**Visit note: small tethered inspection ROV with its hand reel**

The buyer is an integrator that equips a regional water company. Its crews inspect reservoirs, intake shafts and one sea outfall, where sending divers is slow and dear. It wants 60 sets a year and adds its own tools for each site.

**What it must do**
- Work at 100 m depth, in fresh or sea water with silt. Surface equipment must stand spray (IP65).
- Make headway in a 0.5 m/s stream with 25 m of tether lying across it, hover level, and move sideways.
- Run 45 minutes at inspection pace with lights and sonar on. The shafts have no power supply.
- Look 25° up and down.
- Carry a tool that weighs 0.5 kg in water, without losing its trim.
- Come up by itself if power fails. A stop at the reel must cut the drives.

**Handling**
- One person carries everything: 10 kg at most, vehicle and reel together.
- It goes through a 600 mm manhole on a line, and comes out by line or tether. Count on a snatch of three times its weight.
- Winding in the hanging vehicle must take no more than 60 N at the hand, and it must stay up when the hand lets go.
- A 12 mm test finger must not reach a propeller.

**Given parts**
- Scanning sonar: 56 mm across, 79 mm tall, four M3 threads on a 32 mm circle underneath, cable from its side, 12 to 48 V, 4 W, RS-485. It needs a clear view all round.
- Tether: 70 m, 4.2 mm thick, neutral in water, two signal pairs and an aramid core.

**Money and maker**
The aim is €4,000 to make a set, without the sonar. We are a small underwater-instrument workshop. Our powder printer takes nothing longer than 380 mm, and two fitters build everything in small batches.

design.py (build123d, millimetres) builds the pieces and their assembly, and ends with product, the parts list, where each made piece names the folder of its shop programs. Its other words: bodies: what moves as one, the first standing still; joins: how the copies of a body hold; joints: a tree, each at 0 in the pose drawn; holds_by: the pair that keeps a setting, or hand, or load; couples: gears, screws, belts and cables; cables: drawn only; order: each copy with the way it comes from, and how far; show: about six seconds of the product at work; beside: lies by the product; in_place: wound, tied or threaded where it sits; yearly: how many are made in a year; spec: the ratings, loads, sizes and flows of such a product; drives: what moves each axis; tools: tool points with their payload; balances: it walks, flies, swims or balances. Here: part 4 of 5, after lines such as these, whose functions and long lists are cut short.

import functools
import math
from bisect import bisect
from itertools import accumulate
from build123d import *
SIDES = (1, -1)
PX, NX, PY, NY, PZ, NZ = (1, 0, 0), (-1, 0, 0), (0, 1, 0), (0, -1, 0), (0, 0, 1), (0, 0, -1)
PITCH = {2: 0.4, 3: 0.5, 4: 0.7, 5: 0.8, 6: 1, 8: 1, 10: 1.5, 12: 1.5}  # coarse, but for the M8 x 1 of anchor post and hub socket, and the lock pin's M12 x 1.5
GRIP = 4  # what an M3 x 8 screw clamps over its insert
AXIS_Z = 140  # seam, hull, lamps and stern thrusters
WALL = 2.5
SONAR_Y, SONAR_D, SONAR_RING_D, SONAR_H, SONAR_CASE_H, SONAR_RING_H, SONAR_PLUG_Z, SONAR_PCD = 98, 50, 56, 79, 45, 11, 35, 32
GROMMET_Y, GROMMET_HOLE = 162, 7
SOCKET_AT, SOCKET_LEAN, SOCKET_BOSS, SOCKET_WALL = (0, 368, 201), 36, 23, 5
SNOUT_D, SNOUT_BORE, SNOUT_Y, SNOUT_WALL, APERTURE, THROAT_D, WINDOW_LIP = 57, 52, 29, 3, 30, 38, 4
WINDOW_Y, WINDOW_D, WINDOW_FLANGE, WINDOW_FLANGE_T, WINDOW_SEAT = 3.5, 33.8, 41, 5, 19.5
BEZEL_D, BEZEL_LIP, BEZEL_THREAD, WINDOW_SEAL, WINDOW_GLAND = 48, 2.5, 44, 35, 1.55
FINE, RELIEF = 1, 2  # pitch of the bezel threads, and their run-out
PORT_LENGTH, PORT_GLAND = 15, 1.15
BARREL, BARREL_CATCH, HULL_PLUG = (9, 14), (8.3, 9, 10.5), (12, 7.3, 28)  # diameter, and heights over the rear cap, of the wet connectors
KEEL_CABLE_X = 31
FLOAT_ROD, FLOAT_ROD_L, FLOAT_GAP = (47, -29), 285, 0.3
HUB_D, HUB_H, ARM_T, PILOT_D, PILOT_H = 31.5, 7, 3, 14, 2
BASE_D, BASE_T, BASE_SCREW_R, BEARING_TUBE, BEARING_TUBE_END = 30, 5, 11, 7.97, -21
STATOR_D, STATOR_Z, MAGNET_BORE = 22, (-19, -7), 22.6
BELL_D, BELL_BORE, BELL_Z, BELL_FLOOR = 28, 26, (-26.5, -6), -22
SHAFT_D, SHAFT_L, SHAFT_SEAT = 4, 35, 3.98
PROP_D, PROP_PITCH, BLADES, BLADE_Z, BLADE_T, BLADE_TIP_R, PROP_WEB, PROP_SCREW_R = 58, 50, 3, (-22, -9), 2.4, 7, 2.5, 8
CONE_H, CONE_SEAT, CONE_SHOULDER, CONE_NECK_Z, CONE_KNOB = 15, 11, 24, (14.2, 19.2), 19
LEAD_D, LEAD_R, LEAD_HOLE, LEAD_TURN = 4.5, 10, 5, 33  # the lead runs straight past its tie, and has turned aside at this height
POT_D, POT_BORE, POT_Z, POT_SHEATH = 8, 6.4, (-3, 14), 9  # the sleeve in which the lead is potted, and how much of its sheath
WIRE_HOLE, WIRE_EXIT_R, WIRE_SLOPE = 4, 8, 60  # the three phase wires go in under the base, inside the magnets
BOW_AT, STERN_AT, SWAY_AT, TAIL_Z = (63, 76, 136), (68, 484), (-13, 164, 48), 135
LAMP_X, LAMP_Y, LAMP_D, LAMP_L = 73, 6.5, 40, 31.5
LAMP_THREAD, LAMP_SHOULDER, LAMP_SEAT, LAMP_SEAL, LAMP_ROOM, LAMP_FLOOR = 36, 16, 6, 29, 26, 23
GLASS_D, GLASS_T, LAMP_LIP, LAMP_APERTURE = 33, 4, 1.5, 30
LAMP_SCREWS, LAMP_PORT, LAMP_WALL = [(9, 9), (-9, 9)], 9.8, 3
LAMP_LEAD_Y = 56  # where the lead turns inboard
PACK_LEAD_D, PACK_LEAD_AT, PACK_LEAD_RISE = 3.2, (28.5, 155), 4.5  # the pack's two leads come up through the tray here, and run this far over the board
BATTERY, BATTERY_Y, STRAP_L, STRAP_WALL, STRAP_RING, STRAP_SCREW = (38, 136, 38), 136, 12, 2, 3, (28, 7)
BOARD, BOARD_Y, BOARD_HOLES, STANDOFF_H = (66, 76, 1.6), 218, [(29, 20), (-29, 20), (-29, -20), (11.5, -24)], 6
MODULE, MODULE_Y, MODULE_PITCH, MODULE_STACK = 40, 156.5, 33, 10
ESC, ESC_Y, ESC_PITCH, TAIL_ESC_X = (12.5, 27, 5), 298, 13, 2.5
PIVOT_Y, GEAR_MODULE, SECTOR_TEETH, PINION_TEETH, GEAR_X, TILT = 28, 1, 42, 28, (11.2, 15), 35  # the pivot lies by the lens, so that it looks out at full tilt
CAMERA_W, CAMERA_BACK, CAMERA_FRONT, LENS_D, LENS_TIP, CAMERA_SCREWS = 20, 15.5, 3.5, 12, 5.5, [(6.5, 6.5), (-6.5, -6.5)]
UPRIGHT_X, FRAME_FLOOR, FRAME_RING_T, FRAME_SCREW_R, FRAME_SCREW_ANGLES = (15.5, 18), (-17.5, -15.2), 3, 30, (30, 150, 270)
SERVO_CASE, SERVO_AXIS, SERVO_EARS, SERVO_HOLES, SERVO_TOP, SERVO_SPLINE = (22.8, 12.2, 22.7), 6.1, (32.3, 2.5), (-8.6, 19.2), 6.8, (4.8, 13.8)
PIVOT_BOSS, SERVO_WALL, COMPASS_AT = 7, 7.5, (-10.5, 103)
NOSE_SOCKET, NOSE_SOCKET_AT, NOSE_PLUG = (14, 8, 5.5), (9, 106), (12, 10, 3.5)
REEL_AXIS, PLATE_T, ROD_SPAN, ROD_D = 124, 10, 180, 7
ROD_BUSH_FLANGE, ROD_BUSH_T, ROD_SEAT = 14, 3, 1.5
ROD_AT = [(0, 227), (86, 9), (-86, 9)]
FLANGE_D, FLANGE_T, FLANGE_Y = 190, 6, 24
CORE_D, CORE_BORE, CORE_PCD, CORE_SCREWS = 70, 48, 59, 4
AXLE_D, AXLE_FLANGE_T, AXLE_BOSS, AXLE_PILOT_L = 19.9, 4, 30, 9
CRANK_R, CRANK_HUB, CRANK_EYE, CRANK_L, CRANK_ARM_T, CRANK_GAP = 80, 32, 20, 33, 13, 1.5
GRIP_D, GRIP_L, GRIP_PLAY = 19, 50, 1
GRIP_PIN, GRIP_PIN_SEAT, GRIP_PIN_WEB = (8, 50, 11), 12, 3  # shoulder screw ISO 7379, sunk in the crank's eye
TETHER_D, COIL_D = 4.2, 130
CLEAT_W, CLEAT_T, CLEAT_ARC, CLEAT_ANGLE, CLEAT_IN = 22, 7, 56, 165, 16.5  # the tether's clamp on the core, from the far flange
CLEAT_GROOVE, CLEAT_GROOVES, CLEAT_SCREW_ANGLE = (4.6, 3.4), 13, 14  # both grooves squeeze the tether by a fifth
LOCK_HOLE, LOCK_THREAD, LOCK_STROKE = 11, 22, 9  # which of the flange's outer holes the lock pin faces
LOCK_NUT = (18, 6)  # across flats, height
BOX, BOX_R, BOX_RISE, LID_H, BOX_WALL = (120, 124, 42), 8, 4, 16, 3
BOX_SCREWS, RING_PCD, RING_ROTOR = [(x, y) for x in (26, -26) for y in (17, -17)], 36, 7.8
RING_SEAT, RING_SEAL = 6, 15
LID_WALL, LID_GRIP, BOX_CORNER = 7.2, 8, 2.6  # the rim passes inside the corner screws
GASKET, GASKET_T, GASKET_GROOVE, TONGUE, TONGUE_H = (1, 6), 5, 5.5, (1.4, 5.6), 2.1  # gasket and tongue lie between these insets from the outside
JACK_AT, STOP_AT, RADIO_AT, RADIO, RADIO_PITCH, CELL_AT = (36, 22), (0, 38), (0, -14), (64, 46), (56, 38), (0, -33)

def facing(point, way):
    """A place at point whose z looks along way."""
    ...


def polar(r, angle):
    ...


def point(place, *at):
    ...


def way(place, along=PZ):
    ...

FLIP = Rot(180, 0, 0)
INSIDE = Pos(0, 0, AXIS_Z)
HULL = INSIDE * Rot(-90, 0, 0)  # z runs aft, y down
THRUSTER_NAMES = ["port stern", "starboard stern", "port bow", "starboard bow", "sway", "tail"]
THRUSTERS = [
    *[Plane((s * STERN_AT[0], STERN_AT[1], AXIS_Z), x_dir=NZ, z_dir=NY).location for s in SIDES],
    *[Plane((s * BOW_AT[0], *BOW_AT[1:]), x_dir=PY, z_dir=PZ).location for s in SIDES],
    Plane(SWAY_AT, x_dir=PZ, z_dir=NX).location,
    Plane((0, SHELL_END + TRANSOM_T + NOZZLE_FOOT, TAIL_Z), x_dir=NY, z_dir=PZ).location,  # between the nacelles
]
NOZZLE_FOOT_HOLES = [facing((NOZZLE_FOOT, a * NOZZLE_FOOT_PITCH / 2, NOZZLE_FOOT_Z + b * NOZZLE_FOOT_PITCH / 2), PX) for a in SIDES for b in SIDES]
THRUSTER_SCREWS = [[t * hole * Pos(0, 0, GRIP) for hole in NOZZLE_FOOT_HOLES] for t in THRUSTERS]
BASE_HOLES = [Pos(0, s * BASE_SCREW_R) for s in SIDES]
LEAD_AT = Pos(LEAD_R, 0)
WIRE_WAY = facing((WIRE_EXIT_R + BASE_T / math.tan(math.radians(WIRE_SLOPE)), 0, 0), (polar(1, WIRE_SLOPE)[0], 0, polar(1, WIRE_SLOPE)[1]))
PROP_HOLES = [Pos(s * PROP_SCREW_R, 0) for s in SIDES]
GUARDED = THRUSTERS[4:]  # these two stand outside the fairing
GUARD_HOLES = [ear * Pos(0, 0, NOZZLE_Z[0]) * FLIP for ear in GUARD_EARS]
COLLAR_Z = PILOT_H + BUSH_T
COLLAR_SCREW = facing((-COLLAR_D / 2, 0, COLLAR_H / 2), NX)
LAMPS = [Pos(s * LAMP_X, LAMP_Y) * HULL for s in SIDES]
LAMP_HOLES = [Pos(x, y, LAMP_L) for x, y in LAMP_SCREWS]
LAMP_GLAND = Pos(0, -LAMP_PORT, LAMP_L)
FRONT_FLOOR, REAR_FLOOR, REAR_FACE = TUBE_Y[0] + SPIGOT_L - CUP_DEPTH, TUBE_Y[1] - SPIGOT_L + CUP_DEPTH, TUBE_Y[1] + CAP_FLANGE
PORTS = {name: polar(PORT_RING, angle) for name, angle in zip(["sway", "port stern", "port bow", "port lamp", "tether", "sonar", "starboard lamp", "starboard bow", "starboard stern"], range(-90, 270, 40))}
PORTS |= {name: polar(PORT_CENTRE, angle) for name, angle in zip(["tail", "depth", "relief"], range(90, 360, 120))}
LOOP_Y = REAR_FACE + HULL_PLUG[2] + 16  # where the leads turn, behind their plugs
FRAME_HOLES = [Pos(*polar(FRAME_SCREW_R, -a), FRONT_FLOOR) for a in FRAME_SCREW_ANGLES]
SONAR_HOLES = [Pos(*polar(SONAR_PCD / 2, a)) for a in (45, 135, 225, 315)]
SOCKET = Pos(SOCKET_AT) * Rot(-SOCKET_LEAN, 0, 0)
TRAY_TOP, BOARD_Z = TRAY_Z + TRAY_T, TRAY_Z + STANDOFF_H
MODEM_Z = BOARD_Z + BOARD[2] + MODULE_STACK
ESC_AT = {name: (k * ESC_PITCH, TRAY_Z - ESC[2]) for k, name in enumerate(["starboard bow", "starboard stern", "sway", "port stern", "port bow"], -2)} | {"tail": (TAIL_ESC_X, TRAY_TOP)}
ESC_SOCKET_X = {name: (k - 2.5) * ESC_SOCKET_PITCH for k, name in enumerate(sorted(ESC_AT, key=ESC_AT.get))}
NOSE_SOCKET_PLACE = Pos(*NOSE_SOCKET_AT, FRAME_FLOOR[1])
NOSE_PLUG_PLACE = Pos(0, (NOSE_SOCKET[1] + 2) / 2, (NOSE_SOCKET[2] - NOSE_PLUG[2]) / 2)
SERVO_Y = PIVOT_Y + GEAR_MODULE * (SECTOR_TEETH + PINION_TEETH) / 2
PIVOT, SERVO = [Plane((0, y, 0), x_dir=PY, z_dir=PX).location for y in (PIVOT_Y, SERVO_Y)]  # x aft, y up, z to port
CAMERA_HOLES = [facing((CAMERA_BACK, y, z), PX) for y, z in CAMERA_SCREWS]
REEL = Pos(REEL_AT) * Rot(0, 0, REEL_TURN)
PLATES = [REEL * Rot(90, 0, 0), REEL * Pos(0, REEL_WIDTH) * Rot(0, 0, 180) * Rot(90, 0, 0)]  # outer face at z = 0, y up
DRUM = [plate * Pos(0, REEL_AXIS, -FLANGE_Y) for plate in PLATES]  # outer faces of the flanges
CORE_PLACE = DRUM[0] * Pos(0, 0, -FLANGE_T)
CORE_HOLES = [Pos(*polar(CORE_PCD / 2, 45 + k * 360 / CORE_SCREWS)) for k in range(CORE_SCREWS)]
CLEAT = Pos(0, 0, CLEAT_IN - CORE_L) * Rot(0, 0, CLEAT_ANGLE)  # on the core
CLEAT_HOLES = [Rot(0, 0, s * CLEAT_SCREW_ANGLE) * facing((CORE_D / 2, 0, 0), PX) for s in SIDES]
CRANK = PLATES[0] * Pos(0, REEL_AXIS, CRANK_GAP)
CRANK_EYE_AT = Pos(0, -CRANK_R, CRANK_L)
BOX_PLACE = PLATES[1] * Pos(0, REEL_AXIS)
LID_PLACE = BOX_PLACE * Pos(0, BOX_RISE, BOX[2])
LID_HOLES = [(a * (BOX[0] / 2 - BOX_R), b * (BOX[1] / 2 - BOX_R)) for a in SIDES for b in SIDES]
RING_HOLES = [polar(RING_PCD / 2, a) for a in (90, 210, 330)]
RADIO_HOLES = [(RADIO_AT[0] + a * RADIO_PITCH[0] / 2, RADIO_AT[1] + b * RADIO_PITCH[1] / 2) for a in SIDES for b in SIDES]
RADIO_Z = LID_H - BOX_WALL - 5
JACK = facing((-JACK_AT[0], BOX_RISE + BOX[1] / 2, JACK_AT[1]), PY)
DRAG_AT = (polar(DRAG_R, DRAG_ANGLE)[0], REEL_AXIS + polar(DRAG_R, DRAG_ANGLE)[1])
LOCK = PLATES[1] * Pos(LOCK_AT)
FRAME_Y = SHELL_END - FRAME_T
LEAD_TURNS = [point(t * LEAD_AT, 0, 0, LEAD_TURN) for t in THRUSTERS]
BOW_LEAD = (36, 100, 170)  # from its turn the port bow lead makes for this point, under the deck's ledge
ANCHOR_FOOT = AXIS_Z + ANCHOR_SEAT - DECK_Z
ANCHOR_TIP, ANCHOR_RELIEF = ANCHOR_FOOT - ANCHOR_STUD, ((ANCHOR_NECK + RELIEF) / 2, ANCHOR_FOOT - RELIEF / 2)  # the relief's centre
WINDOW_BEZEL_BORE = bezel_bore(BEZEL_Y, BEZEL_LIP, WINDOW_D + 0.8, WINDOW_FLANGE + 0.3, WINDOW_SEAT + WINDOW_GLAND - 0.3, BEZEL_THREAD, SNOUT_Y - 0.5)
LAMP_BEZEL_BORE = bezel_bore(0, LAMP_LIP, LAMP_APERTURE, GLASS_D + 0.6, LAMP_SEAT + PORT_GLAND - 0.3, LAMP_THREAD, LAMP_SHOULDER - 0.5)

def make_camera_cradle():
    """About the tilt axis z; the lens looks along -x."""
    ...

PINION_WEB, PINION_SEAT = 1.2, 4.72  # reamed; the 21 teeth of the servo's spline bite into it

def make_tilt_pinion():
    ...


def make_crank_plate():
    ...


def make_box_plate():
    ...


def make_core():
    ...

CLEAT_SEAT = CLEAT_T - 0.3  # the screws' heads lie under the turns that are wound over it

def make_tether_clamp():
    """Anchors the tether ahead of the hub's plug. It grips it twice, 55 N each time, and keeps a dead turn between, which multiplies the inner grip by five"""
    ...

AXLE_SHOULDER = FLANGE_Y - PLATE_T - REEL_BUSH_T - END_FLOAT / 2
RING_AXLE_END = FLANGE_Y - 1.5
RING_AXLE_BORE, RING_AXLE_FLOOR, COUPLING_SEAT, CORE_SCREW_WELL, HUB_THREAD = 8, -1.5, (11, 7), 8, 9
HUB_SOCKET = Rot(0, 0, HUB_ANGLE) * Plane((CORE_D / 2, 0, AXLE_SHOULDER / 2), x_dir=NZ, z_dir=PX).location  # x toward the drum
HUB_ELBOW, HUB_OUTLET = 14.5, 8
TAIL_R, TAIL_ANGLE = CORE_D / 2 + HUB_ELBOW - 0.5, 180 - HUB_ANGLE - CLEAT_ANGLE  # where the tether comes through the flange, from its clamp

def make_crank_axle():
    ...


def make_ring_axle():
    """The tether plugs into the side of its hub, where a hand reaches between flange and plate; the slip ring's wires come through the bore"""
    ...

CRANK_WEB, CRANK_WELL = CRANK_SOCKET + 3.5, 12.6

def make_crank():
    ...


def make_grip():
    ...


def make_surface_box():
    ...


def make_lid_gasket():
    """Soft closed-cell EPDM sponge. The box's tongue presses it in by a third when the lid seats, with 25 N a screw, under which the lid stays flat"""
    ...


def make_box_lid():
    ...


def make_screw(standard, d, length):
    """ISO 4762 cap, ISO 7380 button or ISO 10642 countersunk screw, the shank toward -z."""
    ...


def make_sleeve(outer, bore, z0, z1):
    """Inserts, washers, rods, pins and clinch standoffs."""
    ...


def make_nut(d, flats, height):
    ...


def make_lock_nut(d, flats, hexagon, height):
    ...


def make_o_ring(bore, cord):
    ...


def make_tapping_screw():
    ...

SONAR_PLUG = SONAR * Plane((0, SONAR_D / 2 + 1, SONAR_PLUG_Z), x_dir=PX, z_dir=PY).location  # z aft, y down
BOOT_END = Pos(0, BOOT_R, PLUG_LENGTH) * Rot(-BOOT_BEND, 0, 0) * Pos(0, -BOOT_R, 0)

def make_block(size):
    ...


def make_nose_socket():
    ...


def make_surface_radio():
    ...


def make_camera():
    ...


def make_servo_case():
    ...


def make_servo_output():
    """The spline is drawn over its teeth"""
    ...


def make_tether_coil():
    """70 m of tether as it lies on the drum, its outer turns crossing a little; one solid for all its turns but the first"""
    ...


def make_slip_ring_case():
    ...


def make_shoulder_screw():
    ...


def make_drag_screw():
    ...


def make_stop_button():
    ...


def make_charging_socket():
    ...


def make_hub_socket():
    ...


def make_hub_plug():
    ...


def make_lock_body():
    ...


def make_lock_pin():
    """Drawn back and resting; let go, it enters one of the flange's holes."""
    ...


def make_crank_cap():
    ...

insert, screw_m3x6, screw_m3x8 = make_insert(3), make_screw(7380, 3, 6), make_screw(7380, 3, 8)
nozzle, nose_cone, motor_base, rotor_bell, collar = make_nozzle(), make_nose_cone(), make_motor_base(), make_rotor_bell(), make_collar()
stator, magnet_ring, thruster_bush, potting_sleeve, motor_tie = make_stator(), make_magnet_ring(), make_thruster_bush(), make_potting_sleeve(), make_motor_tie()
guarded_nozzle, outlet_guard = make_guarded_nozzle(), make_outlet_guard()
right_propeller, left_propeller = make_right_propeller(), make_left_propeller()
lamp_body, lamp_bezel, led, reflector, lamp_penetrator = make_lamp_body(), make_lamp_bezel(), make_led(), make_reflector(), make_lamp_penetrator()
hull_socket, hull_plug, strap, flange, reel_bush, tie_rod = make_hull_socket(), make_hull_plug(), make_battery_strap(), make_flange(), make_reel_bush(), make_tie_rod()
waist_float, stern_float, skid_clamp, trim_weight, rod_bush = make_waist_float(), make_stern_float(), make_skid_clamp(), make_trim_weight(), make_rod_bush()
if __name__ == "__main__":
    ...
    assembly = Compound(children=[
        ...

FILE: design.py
        *[HULL * place * Pos(0, 0, FRAME_RING_T) * screw_m3x8 for place in FRAME_HOLES],  # Frame screw
        INSIDE * PIVOT * make_camera_cradle(),  # Camera cradle-1
        INSIDE * PIVOT * make_camera(),  # Camera-1
        *[INSIDE * PIVOT * hole * Pos(0, 0, WALL) * make_screw(4762, 2, 6) for hole in CAMERA_HOLES],  # Camera screw
        *[INSIDE * facing((s * UPRIGHT_X[1], PIVOT_Y, 0), (-s, 0, 0)) * make_sleeve(3, 0, 0, 8) for s in SIDES],  # Pivot pin
        INSIDE * SERVO * make_servo_case(),  # Servo case-1
        INSIDE * SERVO * make_servo_output(),  # Servo output-1
        *[INSIDE * SERVO * Pos(x, 0, SERVO_EARS[1]) * make_tapping_screw() for x in SERVO_HOLES],  # Servo screw
        INSIDE * SERVO * Rot(0, 0, 180 / PINION_TEETH) * make_tilt_pinion(),  # Tilt pinion-1
        INSIDE * SERVO * Pos(0, 0, SERVO_SPLINE[1] + PINION_WEB) * make_screw(4762, 2, 4),  # Pinion screw-1
        INSIDE * Pos(*COMPASS_AT, FRAME_FLOOR[1]) * make_block((11, 16, 3)),  # Compass-1
        INSIDE * NOSE_SOCKET_PLACE * make_nose_socket(),  # Nose socket-1
        INSIDE * NOSE_SOCKET_PLACE * NOSE_PLUG_PLACE * make_block(NOSE_PLUG),  # Nose plug-1
        *[t * nozzle for t in THRUSTERS[:4]],  # Nozzle
        *[t * guarded_nozzle for t in GUARDED],  # Guarded nozzle
        *[t * outlet_guard for t in GUARDED],  # Outlet guard
        *[t * hole * insert for t in GUARDED for hole in GUARD_HOLES],  # Guard insert
        *[t * hole * Pos(0, 0, GRIP) * screw_m3x8 for t in GUARDED for hole in GUARD_HOLES],  # Guard screw
        *[t * hole * insert for t in THRUSTERS for hole in NOZZLE_FOOT_HOLES],  # Nozzle insert
        *[place * screw_m3x8 for places in THRUSTER_SCREWS for place in places],  # Thruster screw
        *[t * nose_cone for t in THRUSTERS],  # Nose cone
        *[t * hole * Pos(0, 0, CONE_SEAT) * make_screw(4762, 3, 16) for t in THRUSTERS for hole in BASE_HOLES],  # Cone screw
        *[t * motor_base for t in THRUSTERS],  # Motor base
        *[t * LEAD_AT * potting_sleeve for t in THRUSTERS],  # Potting sleeve
        *[t * Pos(0, 0, sum(CONE_NECK_Z) / 2) * motor_tie for t in THRUSTERS],  # Motor tie
        *[t * end * thruster_bush for t in THRUSTERS for end in (Pos(0, 0, PILOT_H), Pos(0, 0, BEARING_TUBE_END) * FLIP)],  # Thruster bush
        *[t * stator for t in THRUSTERS],  # Stator
        *[t * magnet_ring for t in THRUSTERS],  # Magnet ring
        *[t * rotor_bell for t in THRUSTERS],  # Rotor bell
        *[t * Pos(0, 0, BELL_Z[0]) * make_sleeve(SHAFT_D, 0, 0, SHAFT_L) for t in THRUSTERS],  # Rotor shaft
        *[t * Pos(0, 0, COLLAR_Z) * collar for t in THRUSTERS],  # Collar
        *[t * Pos(0, 0, COLLAR_Z) * COLLAR_SCREW * make_sleeve(3, 0, -3, 0) for t in THRUSTERS],  # Collar screw
        *[t * right_propeller for t in THRUSTERS[::2]],  # Right propeller
        *[t * left_propeller for t in THRUSTERS[1::2]],  # Left propeller
        *[t * hole * Pos(0, 0, BELL_Z[0] - PROP_WEB) * FLIP * screw_m3x6 for t in THRUSTERS for hole in PROP_HOLES],  # Propeller screw
        *[lamp * lamp_body for lamp in LAMPS],  # Lamp body
        *[lamp * lamp_bezel for lamp in LAMPS],  # Lamp bezel
        *[lamp * led for lamp in LAMPS],  # LED
        *[lamp * reflector for lamp in LAMPS],  # Reflector
        *[lamp * make_sleeve(GLASS_D, 0, LAMP_SEAT - GLASS_T, LAMP_SEAT) for lamp in LAMPS],  # Lamp glass
        *[lamp * make_sleeve(GLASS_D, LAMP_APERTURE, LAMP_LIP, LAMP_SEAT - GLASS_T) for lamp in LAMPS],  # Glass washer
        *[lamp * Pos(0, 0, LAMP_SEAT + PORT_GLAND / 2) * make_o_ring(LAMP_SEAL, 1.5) for lamp in LAMPS],  # Lamp O-ring
        *[lamp * LAMP_GLAND * lamp_penetrator for lamp in LAMPS],  # Lamp penetrator
        *[lamp * LAMP_GLAND * Pos(0, 0, PORT_GLAND / 2) * make_o_ring(7, 1.5) for lamp in LAMPS],  # Lamp port O-ring
        *[lamp * hole * Pos(0, 0, LAMP_WALL) * screw_m3x8 for lamp in LAMPS for hole in LAMP_HOLES],  # Lamp screw
        PLATES[0] * make_crank_plate(),  # Crank plate-1
        PLATES[1] * make_box_plate(),  # Box plate-1
        *[plate * Pos(0, REEL_AXIS, -PLATE_T) * reel_bush for plate in PLATES],  # Reel bush
        *[plate * Pos(x, z, -PLATE_T) * rod_bush for plate in PLATES for x, z in ROD_AT],  # Rod bush
        *[PLATES[0] * Pos(x, z, ROD_SEAT - ROD_BUSH_T - PLATE_T) * FLIP * tie_rod for x, z in ROD_AT],  # Tie rod
        *[plate * Pos(x, z) * make_sleeve(12, 4.3, 0, 1) for plate in PLATES for x, z in ROD_AT],  # Rod washer
        *[plate * Pos(x, z, 1) * make_screw(7380, 4, 20) for plate in PLATES for x, z in ROD_AT],  # Rod screw
        *[place * flange for place in DRUM],  # Flange
        CORE_PLACE * make_core(),  # Core-1
        CORE_PLACE * CLEAT * make_tether_clamp(),  # Tether clamp-1
        *[CORE_PLACE * CLEAT * hole * Pos(0, 0, CLEAT_SEAT) * make_screw(10642, 4, 16) for hole in CLEAT_HOLES],  # Tether clamp screw
        CORE_PLACE * make_tether_coil(),  # Tether coil-1
        DRUM[0] * make_crank_axle(),  # Crank axle-1
        DRUM[1] * make_ring_axle(),  # Ring axle-1
        DRUM[1] * HUB_SOCKET * make_hub_socket(),  # Hub socket-1
        DRUM[1] * HUB_SOCKET * make_hub_plug(),  # Hub plug-1
        DRUM[1] * Pos(0, 0, RING_AXLE_END) * make_sleeve(11.5, 7.5, -COUPLING_SEAT[1], 0),  # Ring coupling-1
        *[place * hole * Pos(0, 0, AXLE_FLANGE_T) * make_screw(4762, 4, 20) for place in DRUM for hole in CORE_HOLES],  # Core screw
        CRANK * make_crank(),  # Crank-1
        CRANK * Pos(0, 0, CRANK_WEB) * make_sleeve(12, 6.4, 0, 1.6),  # Crank washer-1
        CRANK * Pos(0, 0, CRANK_WEB + 1.6) * make_screw(4762, 6, 16),  # Crank screw-1
        CRANK * Pos(0, 0, CRANK_L) * make_crank_cap(),  # Crank cap-1
        CRANK * CRANK_EYE_AT * Pos(0, 0, -GRIP_PIN_SEAT) * make_shoulder_screw(),  # Grip pin-1
        CRANK * CRANK_EYE_AT * Pos(0, 0, -GRIP_PIN_SEAT - GRIP_PIN_WEB) * FLIP * make_lock_nut(6, 10, 5.2, 7),  # Grip nut-1
        CRANK * CRANK_EYE_AT * Pos(0, 0, GRIP_PLAY / 2) * make_grip(),  # Grip-1
        PLATES[1] * Pos(*DRAG_AT, -FLANGE_Y) * make_drag_screw(),  # Drag screw-1
        LOCK * make_lock_body(),  # Lock body-1
        LOCK * make_lock_pin(),  # Lock pin-1
        LOCK * Pos(0, 0, -PLATE_T) * FLIP * make_nut(12, *LOCK_NUT),  # Lock nut-1
        BOX_PLACE * make_surface_box(),  # Surface box-1
        *[BOX_PLACE * Pos(x, y, BOX_WALL) * make_sleeve(9, 4.1, 0, 1) for x, y in BOX_SCREWS],  # Box screw seal
        *[BOX_PLACE * Pos(x, y, BOX_WALL + 1) * make_screw(7380, 4, 12) for x, y in BOX_SCREWS],  # Box screw
        BOX_PLACE * Pos(0, 0, RING_SEAT - PORT_GLAND / 2) * make_o_ring(RING_SEAL, 1.5),  # Slip ring O-ring-1
        BOX_PLACE * Pos(0, 0, RING_SEAT) * make_slip_ring_case(),  # Slip ring case-1
        BOX_PLACE * Pos(0, 0, RING_SEAT) * make_sleeve(RING_ROTOR, 0, -15, 10),  # Slip ring rotor-1
        *[BOX_PLACE * Pos(x, y, RING_SEAT) * insert for x, y in RING_HOLES],  # Slip ring insert
        *[BOX_PLACE * Pos(x, y, RING_SEAT + 2.5) * screw_m3x6 for x, y in RING_HOLES],  # Slip ring screw
        BOX_PLACE * Pos(*CELL_AT, BOX_WALL) * make_block((92, 20, 20)),  # Surface battery-1
        BOX_PLACE * JACK * make_charging_socket(),  # Charging socket-1
        BOX_PLACE * JACK * Pos(0, 0, -BOX_WALL) * FLIP * make_nut(8, 10, 2),  # Charging nut-1
        LID_PLACE * Pos(0, 0, GASKET_GROOVE - GASKET_T) * make_lid_gasket(),  # Lid gasket-1
        LID_PLACE * make_box_lid(),  # Box lid-1
        *[LID_PLACE * Pos(x, y) * insert for x, y in LID_HOLES],  # Lid insert
        *[LID_PLACE * Pos(x, y, LID_GRIP) * make_screw(7380, 3, 12) for x, y in LID_HOLES],  # Lid screw
        LID_PLACE * Pos(*RADIO_AT, RADIO_Z) * FLIP * make_surface_radio(),  # Surface radio-1
        *[LID_PLACE * Pos(x, y, RADIO_Z) * FLIP * insert for x, y in RADIO_HOLES],  # Radio insert
        *[LID_PLACE * Pos(x, y, RADIO_Z - BOARD[2]) * FLIP * screw_m3x6 for x, y in RADIO_HOLES],  # Radio screw
        LID_PLACE * Pos(*STOP_AT, LID_H) * make_stop_button(),  # Stop button-1
        LID_PLACE * Pos(*STOP_AT, LID_H - BOX_WALL) * FLIP * make_nut(16, 19, 3),  # Button nut-1
    ])


# The product

def bought(name, material, finish, grams, *threads, **more):
    return {"bought": name, "material": material, "finish": finish, "grams": grams, **({"threads": list(threads)} if threads else {}), **more}


def thread(male, d, start, end, pitch=None):
    return {"male": male, "d": d, "pitch": pitch or PITCH[d], "from": list(start), "to": list(end)}


def along_z(male, d, z0, z1, pitch=None):
    return thread(male, d, (0, 0, z0), (0, 0, z1), pitch)


def made(name, material, finish, *threads):
    return {name: {"folder": name.lower().replace(" ", "_"), "material": material, "finish": finish, **({"threads": list(threads)} if threads else {})}}


def standard(size, *names):
    return {name: {"bought": size, "material": "stainless steel 316", "finish": "stainless steel"} for name in names}


def o_ring(size, name):
    return {name: {"bought": f"ORING {size}", "material": "rubber NBR", "finish": "black rubber"}}


def copies(name, count, group=0):
    return [f"{name}-{group * count + k + 1}" for k in range(count)]


def put(names, toward=None, travel=30):
    step = {"put": [names] if isinstance(names, str) else names}
    return step | {"from": [round(v, 5) for v in toward], "travel": travel} if toward else step


def tied(name):
    return {"put": [name], "in_place": "tied"}


def group(name, *steps):
    return {"group": name, "steps": list(steps)}


def cable(d, finish, corners, body="vehicle", first=None):
    """A lead along corners, bent at each to a little over three diameters."""
    points, radius = [Vector(c) for c in corners], 3.2 * d
    ways = [(b - a).normalized() for a, b in zip(points, points[1:])]
    through = [(points[0], ways[0])]
    for corner, a, b in zip(points[1:], ways, ways[1:]):
        half = math.radians(a.get_angle(b)) / 2
        lead = radius * math.tan(half)
        if (corner - a * lead - through[-1][0]).dot(a) > 0.5:
            through.append((corner - a * lead, a))
        if half > 0.45:
            through.append((corner + (b - a).normalized() * radius * (1 / math.cos(half) - 1), (a + b).normalized()))
        through.append((corner + b * lead, b))
    if (points[-1] - through[-1][0]).dot(ways[-1]) > 0.5:
        through.append((points[-1], ways[-1]))
    return {"d": d, "finish": finish, "through": [[first if first and not k else body, [round(v, 2) for v in p], [round(v, 4) for v in w]] for k, (p, w) in enumerate(through)]}


def cores(d, corners, across=PX, colours=("red", "black")):
    """Single cores side by side."""
    return [cable(d, f"{colour} plastic", [Vector(c) + Vector(across) * ((len(colours) - 1) / 2 - k) * 1.1 * d for c in corners]) for k, colour in enumerate(colours)]


def slack_cable(d, finish, points, start, end, body="vehicle"):
    points = [Vector(p) for p in points]
    ways = [Vector(start), *[(b - a).normalized() + (c - b).normalized() for a, b, c in zip(points, points[1:], points[2:])], Vector(end)]
    return {"d": d, "finish": finish, "through": [[body, [round(v, 2) for v in p], [round(v, 4) for v in w.normalized()]] for p, w in zip(points, ways)]}


BOARD_PLUGS = {"port lamp": (22, 17.2), "tether": (12, 17), "depth": (0, 17), "sonar": (-11, 17), "starboard lamp": (-20, 17), "leak": (-28, 9),
               "computer": (4.5, -34), "modem": (-12, -34), "nose": (-22.5, -27.5), "battery": (24.5, -9.6)}
BOARD_TOP, SPINE_Z = AXIS_Z + BOARD_Z + BOARD[2], 191


def port(name, y):
    return PORTS[name][0], y, AXIS_Z + PORTS[name][1]


def plug(name, rise):
    """Down into a socket of the main board."""
    x, y = BOARD_PLUGS[name]
    return [(x, BOARD_Y + y, BOARD_TOP + rise), (x, BOARD_Y + y, BOARD_TOP)]


def controller(name, y):
    return ESC_AT[name][0], y, AXIS_Z + ESC_AT[name][1] + ESC[2] / 2


def wet_lead(name, d, corners, turn=LOOP_Y):
    """Through the flooded shell to its plug on the rear cap."""
    return cable(d, "black rubber", [*corners, port(name, turn), port(name, REAR_FACE + HULL_PLUG[2])])


def dry_lead(name, d, corners, turn=REAR_FLOOR - 7):
    """From a port of the rear cap into the hull."""
    return cable(d, "grey plastic", [port(name, REAR_FLOOR), port(name, turn), *corners])


def motor_leads(k, outside):
    """The phase wires from the stator into the potting sleeve, the lead from there to its plug, and the hull socket's tail to the controller."""
    name, end, base = THRUSTER_NAMES[k], ESC_Y + ESC[1] / 2, THRUSTERS[k]
    on_way = lambda z: point(base * WIRE_WAY, 0, 0, z / math.sin(math.radians(WIRE_SLOPE)))
    sheath = point(base * LEAD_AT, 0, 0, POT_Z[1] - POT_SHEATH)
    wires = cores(1.2, [sheath, on_way((LEAD_R - WIRE_EXIT_R) * math.tan(math.radians(WIRE_SLOPE)) - BASE_T), on_way(STATOR_Z[1])], way(base, PY), ("red", "black", "blue"))
    return [*wires, wet_lead(name, LEAD_D, [sheath, *outside]), dry_lead(name, 3.2, [controller(name, end + 7), controller(name, end)])]


def controller_lead(name):
    """Plus, minus and throttle."""
    x, start, edge = ESC_SOCKET_X[name], ESC_Y - ESC[1] / 2, BOARD_Y + BOARD[1] / 2
    return cores(1.8, [controller(name, start), controller(name, start - 4), (x, edge + 12, BOARD_TOP + 3.5), (x, edge + 1, BOARD_TOP + 3.5), (x, edge - 6, BOARD_TOP)], colours=("red", "black", "white"))


def lamp_leads(s, name):
    z, turn = AXIS_Z + LAMP_PORT, LOOP_Y - 6
    outside = [(s * LAMP_X, LAMP_Y + LAMP_FLOOR - 1, z), (s * LAMP_X, LAMP_LEAD_Y, z), (s * 32, LAMP_LEAD_Y, z + 0.5), (s * 14, 104, SPINE_Z), (s * 14, 318, SPINE_Z), (s * 19, 353, 181.5), (s * 22, 367, 174), (s * 22, turn, 174)]
    return [wet_lead(name, 3, outside, turn), dry_lead(name, 2.5, [(s * 23, 315, 159), (s * 20, 270, 166), *plug(name, 15)])]


def deck_leads(s, name, start):
    """The loop behind the plug lets deck and upper fairing rise 80 mm, so that a hand reaches the plugs from the side."""
    loop = [(s * 2.5, 376, 173.5), (s * 2.5, 429, 173.5), (s * 29, 429, 170), (s * 29, 409, 168)]
    return [wet_lead(name, 4, [*start, *loop], LOOP_Y - 9), dry_lead(name, 3, [(s * 10.5, 300, 169), *plug(name, 17.4)])]


def battery_lead(s, colour):
    """From the pack's flank up through the tray's grommet, and over the tie block to its pole of the XT60."""
    (pole, pad), (middle, y), z = BOARD_PLUGS["battery"], PACK_LEAD_AT, BOARD_TOP + PACK_LEAD_RISE
    x, out, edge = pole + 3.6 * s, middle + 0.55 * s * PACK_LEAD_D, BOARD_Y - BOARD[1] / 2
    under = [(BATTERY[0] / 2, y, 122), (out, y, 122)] if s > 0 else [(BATTERY[0] / 2, y, 127.5), (out, y, 132)]
    return cable(PACK_LEAD_D, f"{colour} plastic", [*under, (out, y, z), (out, edge, z), (x, edge + 12, z), (x, BOARD_Y + pad - 5, z), (x, BOARD_Y + pad, BOARD_TOP)])


def tether_tail():
    """From the hub's plug through the flange, under the clamp, once round the core, under the clamp again and into the coil."""
    r, groove, end = (CORE_D + TETHER_D) / 2, CLEAT_GROOVES / 2, CLEAT_ARC / 2
    at = lambda angle, z, radius=r: point(CORE_PLACE * CLEAT, *polar(radius, angle), z)
    along = lambda angle: way(CORE_PLACE * CLEAT, (*polar(1, angle + 90), 0))
    lands, coil = TAIL_ANGLE + math.degrees(math.acos(r / TAIL_R)), (CLEAT_W - TETHER_D) / 2 + 1
    dead_turn = [(end + k * (360 - CLEAT_ARC) / 10, -groove * math.cos(k * math.pi / 10)) for k in range(11)]
    lay = [(lands, -groove), (0, -groove), *dead_turn, (0, groove), (end, groove), (2 * end, groove + 0.5), (3 * end, coil - 0.5), (4 * end, coil)]
    tail = cable(TETHER_D, "yellow plastic", [point(DRUM[1] * HUB_SOCKET, HUB_OUTLET, 0, HUB_ELBOW - 0.5), at(TAIL_ANGLE, -groove, TAIL_R), at(*lay[0])], "drum")
    tail["through"] += slack_cable(TETHER_D, "yellow plastic", [at(*spot) for spot in lay], along(lands), along(lay[-1][0]), "drum")["through"][1:]
    return tail


def on_nose_socket(x, y, rise):
    return [point(INSIDE * NOSE_SOCKET_PLACE, x, y, NOSE_SOCKET[2] + h) for h in (rise, 0)]


def in_box(*points):
    return [point(BOX_PLACE, *p) for p in points]


def on_reel(*points):
    return [point(REEL, *p) for p in points]


RADIO_FACE, RADIO_Y = BOX[2] + RADIO_Z - BOARD[2], BOX_RISE + RADIO_AT[1]
SERVO_LEAD = [(-12, SERVO_Y + SERVO_CASE[0] - SERVO_AXIS, AXIS_Z), (-12, 90, AXIS_Z), (-5, 98, AXIS_Z + 2), *on_nose_socket(-4, 0, 11)]
NOSE_PLUG_END = point(INSIDE * NOSE_SOCKET_PLACE * NOSE_PLUG_PLACE, 0, NOSE_PLUG[1] / 2, NOSE_PLUG[2] / 2)
NOSE_LEAD = [*plug("nose", 11)[::-1], (-29, 172, 158), (-29, 150, 158), (-23, 128, 157), (0, 128, 172), (27, 128, 157), (27, 128, 134), NOSE_PLUG_END + Vector(0, 11, 0), NOSE_PLUG_END]  # its loop lets the nose stand 80 mm out
FREE_TETHER = [point(SOCKET * BOOT_END), (0, 470, 239), (0, 530, 217), (0, 582, 180), (8, 622, 125), (50, 635, 50), (130, 585, 6), (220, 500, 16),
               *on_reel((-17, 384, 46), (14, 388, 49), (50, 366, 53), (72, 296, 59), (82, 239, 63), (82, 166, 62), (58, 144, 54), (28, 136, 50))]
LOOSE_TURN = on_reel(*[(polar(r, a)[0], y, REEL_AXIS + polar(r, a)[1]) for r, a, y in (
    (71, -100, 132), (70, -140, 129), (70, 180, 126), (70, 140, 124), (72, 100, 122), (82, 58, 120), (91, 25, 122), (94, 0, 124), (90, -25, 122), (74, -55, 116), (67, -85, 112))])

# Rails and what they feed
# VBAT  14.4 V, from the 4S2P pack (86 Wh, 40 A and 60 A for ten seconds, own protection and thermistor), by the XT60 lead to J1 and the 40 A fuse.
#       A 16.8 V 2 A charger plugs into the tether socket, and reaches the pack by the fifth pin, J11, the diode D4 and the fuse.
# VBUS  14.4 V behind the main MOSFET: 30 A with everything at full power, 51 A for the moment in which all six controllers limit.
#       The MOSFET conducts only while the surface box drives more than 4 mA through the stop button and the tether's enable pair into Q3.
#       No pin of the tether socket carries the pack's voltage, so water in a plug, the tether or the slip ring can only turn the vehicle off.
#       The microcontroller also stops the drives a second after the link is lost.
#       Six 20 A sensorless controllers (4.5 A each at full thrust, 8 A at most) on J2 to J7, each by plus, minus and throttle, and by a hull socket and a three-core lead to its stator.
#       Two lamps (0.85 A each) on J8 and J9 behind a dimming MOSFET; the sonar (0.3 A, with its RS-485 pair, TVS array and transceiver) on J10; the tether modem on J15.
# +5V   2 A, from the step-down converter: computer (J14), and by the nose lead (J16) the camera and the tilt servo (0.8 A stalled).
# +3V3  0.25 A, from +5V: microcontroller and transceiver, at the computer's logic level; depth sensor (J12) and compass (J16) on I2C; leak probe (J13).
#       J12 and J13 are of a smaller series than the 14.4 V sockets, so their leads can't be swapped with the sonar's or a lamp's.
# Data  camera, J16, J14, computer, modem, J15, J11, tether, hub plug, slip ring, surface radio.
# 3.7 V in the surface box, 1 A, from its own pack, which the radio board charges from the socket on top. The button's poles switch the radio and the enable pair.
# A sheathed lead is one cable, whatever its number of cores
CABLES = [
    *[lead for k, s in enumerate(SIDES) for lead in motor_leads(k, [(s * STERN_AT[0], LOOP_Y, AXIS_Z - LEAD_R)])],
    *[lead for k, s in enumerate(SIDES, 2) for lead in motor_leads(k, [LEAD_TURNS[k], (s * BOW_LEAD[0], *BOW_LEAD[1:]), (s * 19, 112, SPINE_Z), (s * 19, 318, SPINE_Z), (s * 27, 354, 176), (s * 27.5, LOOP_Y, 170)])],
    *motor_leads(4, [LEAD_TURNS[4], (LEAD_TURNS[4].X, SWAY_AT[1], 90.5), (-KEEL_CABLE_X, 205, 92.3), (-KEEL_CABLE_X, 229, 93), (-KEEL_CABLE_X, 250, 98.5), (-KEEL_CABLE_X, 310, 98.5), (-KEEL_CABLE_X, LOOP_Y, 102)]),
    *motor_leads(5, [LEAD_TURNS[5], (0, FRAME_Y - 8, LEAD_TURNS[5].Z), port("tail", FRAME_Y - 34)]),
    *[core for name in THRUSTER_NAMES for core in controller_lead(name)],
    *lamp_leads(1, "port lamp"), *lamp_leads(-1, "starboard lamp"),
    *deck_leads(-1, "sonar", [point(SONAR_PLUG, 0, 8.8, 30.6), (0, GROMMET_Y, 221.3), (0, GROMMET_Y, SPINE_Z - 2), (-7, 318, SPINE_Z - 1), (-9, 355, 184.5)]),
    *deck_leads(1, "tether", [point(SOCKET, 0, 5, -11), point(SOCKET, 0, 10, -11)]),
    dry_lead("depth", 2, [(-3, 324, 163), (0, 290, 166), *plug("depth", 15)], REAR_FLOOR - 6),
    cable(1.5, "grey plastic", [(0, 275.5, 110), (0, 276, 122), (-21, 278, 134), (-21.5, 278, 160), *plug("leak", 11)]),
    battery_lead(1, "black"), battery_lead(-1, "red"),
    cable(1.2, "grey plastic", [(-1, MODULE_Y + 19.5, BOARD_TOP + 2), (-1, MODULE_Y + 23.5, BOARD_TOP + 2), (-1, MODULE_Y + 23.5, BOARD_TOP + 16), *plug("computer", 16)]),
    cable(1.5, "grey plastic", [(-6, MODULE_Y + 19.5, AXIS_Z + MODEM_Z + 3.6), *plug("modem", 13.6)]),
    cable(1.5, "blue plastic", [(-19.5, MODULE_Y, BOARD_TOP + 2), (-25, MODULE_Y, BOARD_TOP + 2), (-25, MODULE_Y, BOARD_TOP + 13.6), (-19.5, MODULE_Y, BOARD_TOP + 13.6)]),
    cable(3, "grey plastic", NOSE_LEAD),
    cable(1, "orange plastic", [(-3, PIVOT_Y + CAMERA_BACK, 142), (-3, 49, 142), (-3, 49, 162), (-3, 64, 163), (-3, 80, 157), (9, 96, 150), *on_nose_socket(2, -2, 10)], first="camera"),
    *cores(1.2, SERVO_LEAD, colours=("black", "red", "orange")),
    cable(1.5, "grey plastic", [*[(COMPASS_AT[0], COMPASS_AT[1] + 6.5, AXIS_Z + FRAME_FLOOR[1] + h) for h in (3, NOSE_SOCKET[2] + 5.5)], *on_nose_socket(4, 3, 5.5)]),
    slack_cable(TETHER_D, "yellow plastic", FREE_TETHER + LOOSE_TURN, way(SOCKET * BOOT_END), way(REEL, NX)),
    tether_tail(),
    cable(1.5, "grey plastic", [point(DRUM[1] * HUB_SOCKET, 0, 0, -7), point(DRUM[1], 0, 0, AXLE_SHOULDER / 2), point(BOX_PLACE, 0, 0, RING_SEAT - 15)], "drum"),
    cable(2, "grey plastic", in_box((0, 0, RING_SEAT + 22), (0, 0, 32), (4, RADIO_Y + 19, 40), (4, RADIO_Y + 19, RADIO_FACE - 5))),
    *cores(1.5, in_box((0, CELL_AT[1], BOX_WALL + 20), (0, CELL_AT[1], 32), (0, RADIO_Y - 19, 36), (0, RADIO_Y - 19, RADIO_FACE - 5))),
    cable(2, "grey plastic", in_box((0, BOX_RISE + STOP_AT[1], BOX[2] + LID_H - 22), (0, BOX_RISE + STOP_AT[1], 28), (-6, RADIO_Y + 19, 28), (-6, RADIO_Y + 19, RADIO_FACE - 5))),
    *cores(1.5, [point(BOX_PLACE * JACK, 0, 0, -13), point(BOX_PLACE * JACK, 0, 0, -24), *in_box((-12, RADIO_Y + 19, 32), (-12, RADIO_Y + 19, RADIO_FACE - 5))]),
]

PROPELLERS = ["Right propeller-1", "Left propeller-1", "Right propeller-2", "Left propeller-2", "Right propeller-3", "Left propeller-3"]
NOZZLES = [*copies("Nozzle", 4), *copies("Guarded nozzle", 2)]
ALUMINIUM, SHEET_ALUMINIUM = "aluminium 6061-T6", "aluminium 5052-H32"
STAINLESS, ROTOR_STEEL, ACETAL = "stainless steel 316", "stainless steel 430", "acetal (POM)"
FOAM = "foam", "#d9c9a0 plastic"  # rigid closed-cell PVC of 100 kg/m3 that bears 2 MPa, not a soft foam

SONAR_UNIT = "scanning sonar 700 kHz, 56 x 79, 12 to 48 V 4 W, with its stepper motor"
SERVO_UNIT = "digital servo 22.8 x 12.2 x 22.7, metal gears, 5 V, 0.18 N m"
MOTOR_UNIT = "frameless brushless motor kit 2212, 400 KV, 14.4 V 65 W: potted 9-slot stator and coated 12-pole magnet ring"
SLIP_RING = "sealed capsule slip ring 22 mm, 6 rings, 2 A, IP65"
LOCK_UNIT = "index plunger M12 x 1.5, pin 6, long stroke of 9, with rest position, stainless"
PORT_THREAD = along_z(True, 10, 0, -PORT_LENGTH)
REEL_OUT = way(PLATES[0])


def thruster_steps(k):
    inlet, foot, one = way(THRUSTERS[k]), way(THRUSTERS[k], PX), lambda name: f"{name}-{k + 1}"
    bushes = copies("Thruster bush", 2, k)
    guard = [put(copies("Guard insert", 4, k - 4), -inlet), put(f"Outlet guard-{k - 3}", -inlet), put(copies("Guard screw", 4, k - 4), -inlet)] if k >= 4 else []
    return [
        group(one("rotor"), put(one("Rotor bell")), put(one("Rotor shaft"), inlet), put(one("Magnet ring"), inlet, 40)),
        # The phase wires are spliced to the lead, the sleeve is slid down over the splices, and it is potted before the rotor goes on.
        group(one("motor"), put(one("Motor base")), put(one("Stator"), -inlet), put(one("Potting sleeve"), inlet), put(bushes[0], inlet), put(bushes[1], -inlet), put("@" + one("rotor"), -inlet, 45), put(one("Collar"), inlet), put(one("Collar screw"), -foot)),
        group(one("thruster"), put(NOZZLES[k]), put(copies("Nozzle insert", 4, k), foot), put("@" + one("motor"), -inlet, 55), put(one("Nose cone"), inlet), put(copies("Cone screw", 2, k), inlet), tied(one("Motor tie")),
              put(PROPELLERS[k], -inlet, 40), put(copies("Propeller screw", 2, k), -inlet), *guard),
    ]


def lamp_steps(k):
    one = lambda name: f"{name}-{k + 1}"
    return group(one("lamp"), put(one("Lamp body")), put(one("Lamp port O-ring"), PY), put(one("Lamp penetrator"), PY), *[put(one(name), NY) for name in ("LED", "Reflector", "Lamp O-ring", "Lamp glass", "Glass washer", "Lamp bezel")])


product = {
    "name": "Tethered inspection ROV with hand reel",
    "yearly": 60,
    "pieces": {
        **made("Belly fairing", "PA12", "#39424f paint"), **made("Upper fairing", "PA12", "white paint"),
        **made("Lamp bracket", "PA12", "black plastic"), **made("Thruster bracket", "PA12", "black plastic"),
        **made("Lower stern", "PA12", "#39424f paint"), **made("Upper stern", "PA12", "white paint"),
        **made("Deck", "PA12", "#66789a paint"), **made("Rail", SHEET_ALUMINIUM, "aluminium"),
        **made("Sonar foot", SHEET_ALUMINIUM, "aluminium"), **made("Anchor post", ALUMINIUM, "black anodised aluminium", along_z(True, 8, ANCHOR_FOOT - RELIEF, ANCHOR_TIP)),
        **made("Skid", ALUMINIUM, "black paint"), **made("Skid clamp", "PA12", "black plastic"),
        **made("Trim weight", STAINLESS, "stainless steel"), **made("Ballast bar", SHEET_ALUMINIUM, "black anodised aluminium"),
        **made("Hull tube", ALUMINIUM, "black anodised aluminium"), **made("Rear cap", ALUMINIUM, "black anodised aluminium"),
        **made("Front cap", ALUMINIUM, "black anodised aluminium", along_z(True, BEZEL_THREAD, WINDOW_SEAT + WINDOW_GLAND, SNOUT_Y - RELIEF, FINE)),
        **made("Window bezel", ALUMINIUM, "black anodised aluminium", along_z(False, BEZEL_THREAD, WINDOW_BEZEL_BORE[-2][1], SNOUT_Y - 0.5, FINE)),
        **made("Window", "acrylic", "clear"), **made("Cradle", ACETAL, "black plastic"), **made("Clamp", ACETAL, "black plastic"),
        **made("Fore float", *FOAM), **made("Aft float", *FOAM), **made("Waist float", *FOAM), **made("Quarter float", *FOAM), **made("Stern float", *FOAM),
        **made("Tray", SHEET_ALUMINIUM, "aluminium"), **made("Battery strap", "PA12", "white plastic"), **made("Battery pad", "silicone", "grey rubber"), **made("Main board", "FR4", "green plastic"),
        **made("Tie block", "PA12", "white plastic"), **made("Tether clamp", "PA12", "black plastic"),
        **made("Camera frame", "PA12", "black plastic"), **made("Camera cradle", "PA12", "black plastic"), **made("Tilt pinion", ACETAL, "white plastic"),
        **made("Nozzle", "PA12", "black plastic"), **made("Guarded nozzle", "PA12", "black plastic"), **made("Outlet guard", "PA12", "black plastic"), **made("Nose cone", "PA12", "black plastic"),
        **made("Right propeller", "PA12", "black plastic"), **made("Left propeller", "PA12", "black plastic"),
        **made("Motor base", ALUMINIUM, "black anodised aluminium"), **made("Potting sleeve", ALUMINIUM, "black anodised aluminium"), **made("Rotor bell", ROTOR_STEEL, "black paint"), **made("Collar", STAINLESS, "stainless steel"),
        **made("Lamp body", ALUMINIUM, "black anodised aluminium", along_z(True, LAMP_THREAD, LAMP_SEAT + PORT_GLAND, LAMP_SHOULDER - RELIEF, FINE)),
        **made("Lamp bezel", ALUMINIUM, "black anodised aluminium", along_z(False, LAMP_THREAD, LAMP_BEZEL_BORE[-2][1], LAMP_SHOULDER - 0.5, FINE)),
        **made("Crank plate", "HDPE", "white plastic"), **made("Box plate", "HDPE", "white plastic"), **made("Flange", "HDPE", "white plastic"),
        **made("Core", "PVC", "grey plastic"), **made("Crank axle", ALUMINIUM, "aluminium"), **made("Ring axle", ALUMINIUM, "aluminium"),
        **made("Reel bush", ACETAL, "white plastic"), **made("Tie rod", STAINLESS, "stainless steel"), **made("Rod bush", STAINLESS, "stainless steel"),  # the tie rods are of cold-drawn bar, as a snatch on the strap bends the top one with 240 MPa
        **made("Crank", "PA12", "black plastic"), **made("Grip", ACETAL, "black plastic"),
        **made("Surface box", "PA12", "#d5dfdb paint"), **made("Box lid", "PA12", "#d5dfdb paint"), **made("Lid gasket", "foam", "black rubber"),  # the gasket is EPDM sponge
        **standard("ISO7380 M3x6", "Tray screw", "Strap screw", "Board screw", "Modem screw", "Propeller screw", "Radio screw", "Slip ring screw", "Tie block screw"),
        **standard("ISO7380 M3x8", "Seam screw", "Cap screw", "Frame screw", "Thruster screw", "Lamp screw", "Bracket screw", "Guard screw", "Rail tip screw"),
        **standard("ISO7380 M3x12", "Sonar screw", "Lid screw"), **standard("ISO7380 M3x20", "Rail end screw"), **standard("ISO10642 M3x20", "Rail screw"),
        **standard("ISO7380 M4x12", "Box screw"), **standard("ISO7380 M4x20", "Ballast screw", "Rod screw"), **standard("ISO10642 M4x16", "Tether clamp screw"),
        **standard("ISO10642 M5x45", "Trim screw"), **standard("ISO7089 M5", "Trim washer"), **standard("ISO7040 M5", "Trim nut"),
        **standard("ISO4762 M2x4", "Pinion screw"), **standard("ISO4762 M2x6", "Camera screw"), **standard("ISO4762 M3x16", "Cone screw"),
        **standard("ISO4762 M4x35", "Skid bolt"), **standard("ISO4762 M4x20", "Clamp screw", "Core screw"), **standard("ISO4762 M6x16", "Crank screw"),
        **standard("ISO4026 M3x3", "Collar screw"), **standard("TAPPING 2.2x9.5", "Servo screw"),
        **standard("ISO2338 4x35", "Rotor shaft"), **standard("ISO2338 3x8", "Pivot pin"),
        "Float rod": {"bought": f"ROD M4x{FLOAT_ROD_L}", "material": "PA6", "finish": "white plastic"},
        **standard("ISO10511 M4", "Float nut"), **standard("ISO7040 M6", "Grip nut"), **standard("ISO7089 M6", "Crank washer"),
        **{name: bought("large washer ISO 7093 M4, 12 x 1, A4", STAINLESS, "stainless steel", 0.8) for name in ("Float washer", "Rod washer")},
        "Box screw seal": bought("bonded sealing washer M4, 9 x 1, A4 with nitrile lip", STAINLESS, "stainless steel", 0.3),
        "Skid sleeve": bought("rubber tube 9.5 x 14, 16 long", "rubber EPDM", "black rubber", 1.4),
        "Crank cap": bought("rubber blanking plug 13 mm", "rubber EPDM", "black rubber", 0.4),
        **{f"{name} insert": {"bought": "INSERT M3x4"} for name in ("Seam", "Bracket", "Rail", "Strap", "Nozzle", "Guard", "Tie block", "Lid", "Radio", "Slip ring")},
        "Clinch standoff": {"bought": "STANDOFF M3x6"},
        **o_ring("73x3.5", "Cap O-ring"), **o_ring("35x2", "Window O-ring"), **o_ring("11x1.5", "Port O-ring"), **o_ring("29x1.5", "Lamp O-ring"), **o_ring("7x1.5", "Lamp port O-ring"), **o_ring("15x1.5", "Slip ring O-ring"),
        "Tray post": bought("male-female hexagon standoff M3 x 25 + 6", "brass", "brass", 5, along_z(True, 3, 0, -6), along_z(False, 3, 25, 19)),
        "Modem post": bought("male-female hexagon standoff M3 x 10 + 6", "brass", "brass", 2, along_z(True, 3, 0, -6), along_z(False, 3, 10, 4)),
        "Sonar case": bought(SONAR_UNIT, "aluminium", "#3a4350 paint", 240, *[thread(False, 3, hole.position, hole.position + Vector(0, 0, 7)) for hole in SONAR_HOLES], thread(True, 10, (0, SONAR_D / 2 + 1, SONAR_PLUG_Z), (0, SONAR_D / 2 + 9, SONAR_PLUG_Z), 1)),
        "Sonar boot": bought(SONAR_UNIT, "polyurethane", "black plastic", 54),
        "Sonar head": bought(SONAR_UNIT, "ceramic", "brass", 30),
        "Sonar plug": bought("angled underwater cable plug, 6 pins, screw sleeve", "brass", "#2b3444 plastic", 12, along_z(False, 10, 0, 8, 1)),
        "Grommet": bought("rubber grommet for a 7 mm hole, 4 mm cable", "rubber EPDM", "black rubber", 0.3),
        "Tray grommet": bought("rubber grommet for a 12 mm hole, 12 x 8, 2 mm panel", "rubber EPDM", "black rubber", 0.95),
        **{name: bought("cable tie 2.5 x 100, nylon, 80 N", "PA6", "black plastic", 0.3, flexible=True) for name in ("Motor tie", "Battery tie")},
        "Tether socket": bought("underwater panel socket M12, 5 pins, fitted from behind, with moulded side lead", STAINLESS, "black plastic", 16, along_z(True, 12, -SOCKET_WALL, 11, 1)),
        "Socket nut": bought("panel nut M12 x 1", STAINLESS, "blackened steel", 1.9, along_z(False, 12, 0, 3, 1)),
        "Tether plug": bought("underwater cable plug M12, 5 pins, locking sleeve, moulded onto the tether's aramid core", "polyurethane", "black plastic", 18, along_z(False, 12, 3.5, 11, 1)),
        "Hull socket": bought("underwater bulkhead socket M10 x 1.5, keyed, 3 pins of 10 A or 5 of 2 A, 30 bar open or mated, with its tail", "aluminium", "black anodised aluminium", 6, PORT_THREAD),
        "Hull plug": bought("underwater push-pull cable plug, keyed, moulded onto its lead", "polyurethane", "black plastic", 4),
        "Lamp penetrator": bought("potted cable penetrator M6", "aluminium", "black anodised aluminium", 1.5, along_z(True, 6, 0, -7)),
        "Relief valve": bought("pressure relief valve M10 x 1.5, opens outward at 0.7 bar, holds 30 bar from outside, with vacuum test port", "aluminium", "red anodised aluminium", 6, PORT_THREAD),
        "Depth sensor": bought("depth and temperature sensor 30 bar, I2C, 3.3 V, M10 x 1.5", "aluminium", "red anodised aluminium", 7, PORT_THREAD),
        "Battery": bought("lithium-ion battery pack 4S2P 18650, 14.4 V 6 Ah 40 A, with protection board, thermistor and XT60 lead", "cells in shrink sleeve", "blue plastic", 400),
        "Computer": bought("single-board computer 40 x 40 with video encoder, 5 V 2 W", "FR4", "blue plastic", 14),
        "Tether modem": bought("power-line tether modem board 40 x 40, 7 to 28 V 1.5 W", "FR4", "green plastic", 14),
        "Speed controller": bought("sensorless brushless speed controller 20 A, reversible, 7 to 17 V", "FR4", "black plastic", 6),
        "Leak probe": bought("leak sensor probe, self-adhesive", "FR4", "yellow plastic", 0.5),
        "Compass": bought("inertial sensor and compass module, I2C, 3.3 V", "FR4", "blue plastic", 1.5),
        "Nose socket": bought("cable socket, 8 pins at 1.25 mm, keyed, 1 A, self-adhesive", "PA6", "white plastic", 0.6),
        "Nose plug": bought("cable plug, 8 pins at 1.25 mm, keyed, 1 A, crimped onto its lead", "PA6", "white plastic", 0.4),
        "Camera": bought("camera module 1080p 20 x 20 with M12 lens, 5 V 0.7 W", "aluminium", "black plastic", 12, *[thread(False, 2, hole.position, point(hole, 0, 0, -5)) for hole in CAMERA_HOLES]),
        "Servo case": bought(SERVO_UNIT, "PA6-GF30", "black plastic", 12.7),
        "Servo output": bought(SERVO_UNIT, "brass", "brass", 0.7, along_z(False, 2, SERVO_SPLINE[1], SERVO_SPLINE[1] - 4)),
        "Stator": bought(MOTOR_UNIT, "electrical steel and copper in epoxy", "copper", 21),
        "Magnet ring": bought(MOTOR_UNIT, "neodymium", "nickel", 10),
        "Thruster bush": bought("flanged plain bush 4 x 5.5 x 4, flange 9.5, plastic", "acetal (POM) with PTFE", "dark grey plastic", 0.12),
        "LED": bought("LED module 13.5 x 13.5 with current regulator and thermal cut-back, 14.4 V 12 W, 1200 lm", "aluminium", "#e6e27a plastic", 1),
        "Reflector": bought("LED reflector 26 x 15, self-adhesive", "aluminium", "chrome", 2.4),
        "Lamp glass": bought("toughened borosilicate sight glass 33 x 4", "glass", "clear", 7.6),
        "Glass washer": bought("PTFE washer 30 x 33 x 0.5", "PTFE", "black plastic", 0.2),
        "Tether coil": bought("neutral tether cable 4.2 mm, two pairs with aramid core, 70 m", "polyurethane", "#e9b021 plastic", 980),
        "Grip pin": bought("shoulder screw ISO 7379 8 x 50, M6", STAINLESS, "stainless steel", 28, along_z(True, 6, 0, -GRIP_PIN[2])),
        "Hub socket": bought("sealed panel socket M8 x 1, 4 pins, with its tail", "brass", "nickel", 5, along_z(True, 8, 0, -7), along_z(True, 8, 3, 8.5)),
        "Hub plug": bought("sealed angled cable plug M8, 4 pins, screw sleeve, moulded onto the tether", "polyurethane", "black plastic", 4, along_z(False, 8, 3, 8.5)),
        "Lock body": bought(LOCK_UNIT, STAINLESS, "stainless steel", 20, along_z(True, 12, -1, -LOCK_THREAD)), "Lock pin": bought(LOCK_UNIT, "stainless pin with a PA6 knob", "black plastic", 16),
        "Lock nut": bought("thin nut M12 x 1.5, 18 across flats", STAINLESS, "stainless steel", 8, along_z(False, 12, 0, LOCK_NUT[1])),
        "Ring coupling": bought("silicone tube 7.5 x 11.5, 7 long", "silicone", "grey rubber", 0.5),
        "Drag screw": bought("nylon thumb screw M5 x 30", "PA6", "black plastic", 3, along_z(True, 5, 0.5, 30)),
        "Slip ring case": bought(SLIP_RING, "ABS", "black plastic", 18), "Slip ring rotor": bought(SLIP_RING, "ABS", "black plastic", 4),
        "Surface battery": bought("lithium-ion battery pack 3.7 V 5 Ah, with protection board and thermistor", "cell in shrink sleeve", "blue plastic", 75),
        "Surface radio": bought("tether modem and Wi-Fi radio board with printed antenna and charger, 3.7 V 3 W", "FR4", "green plastic", 32),
        "Charging socket": bought("sealed DC panel socket 5.5 x 2.1, M8 x 1, 5 V 2 A", "brass", "gold", 4, along_z(True, 8, 0, -8, 1)),
        "Charging nut": bought("panel nut M8 x 1", "brass", "gold", 0.6, along_z(False, 8, 0, 2, 1)),  # ordered with the socket, in the same metal and plating, as spray reaches their thread
        "Stop button": bought("latching stop button switch 16 mm, two poles, IP65, 30 V 1 A", "PA6", "red plastic", 12, along_z(True, 16, 0, -12, 1)),
        "Button nut": bought("panel nut M16 x 1", "PA6", "black plastic", 0.5, along_z(False, 16, 0, 3, 1)),
    },
    "bodies": {
        "vehicle": ["Belly fairing-1"],  # it also takes the reel's frame, which only the tether ties to it
        **{f"{name} rotor": [*[f"{piece}-{k + 1}" for piece in ("Rotor bell", "Magnet ring", "Rotor shaft", "Collar", "Collar screw")], PROPELLERS[k], *copies("Propeller screw", 2, k)] for k, name in enumerate(THRUSTER_NAMES)},
        "camera": ["Camera cradle-1", "Camera-1", *copies("Camera screw", 2), *copies("Pivot pin", 2)],
        "pinion": ["Servo output-1", "Tilt pinion-1", "Pinion screw-1"],
        "sonar head": ["Sonar head-1"],
        "drum": ["Core-1", *copies("Flange", 2), "Tether coil-1", "Tether clamp-1", *copies("Tether clamp screw", 2), "Crank axle-1", "Ring axle-1", *copies("Core screw", 8), "Crank-1", "Crank washer-1", "Crank screw-1", "Grip pin-1", "Grip nut-1", "Crank cap-1", "Hub socket-1", "Hub plug-1", "Ring coupling-1", "Slip ring rotor-1"],
        "grip": ["Grip-1"],
        "lock pin": ["Lock pin-1"],
    },
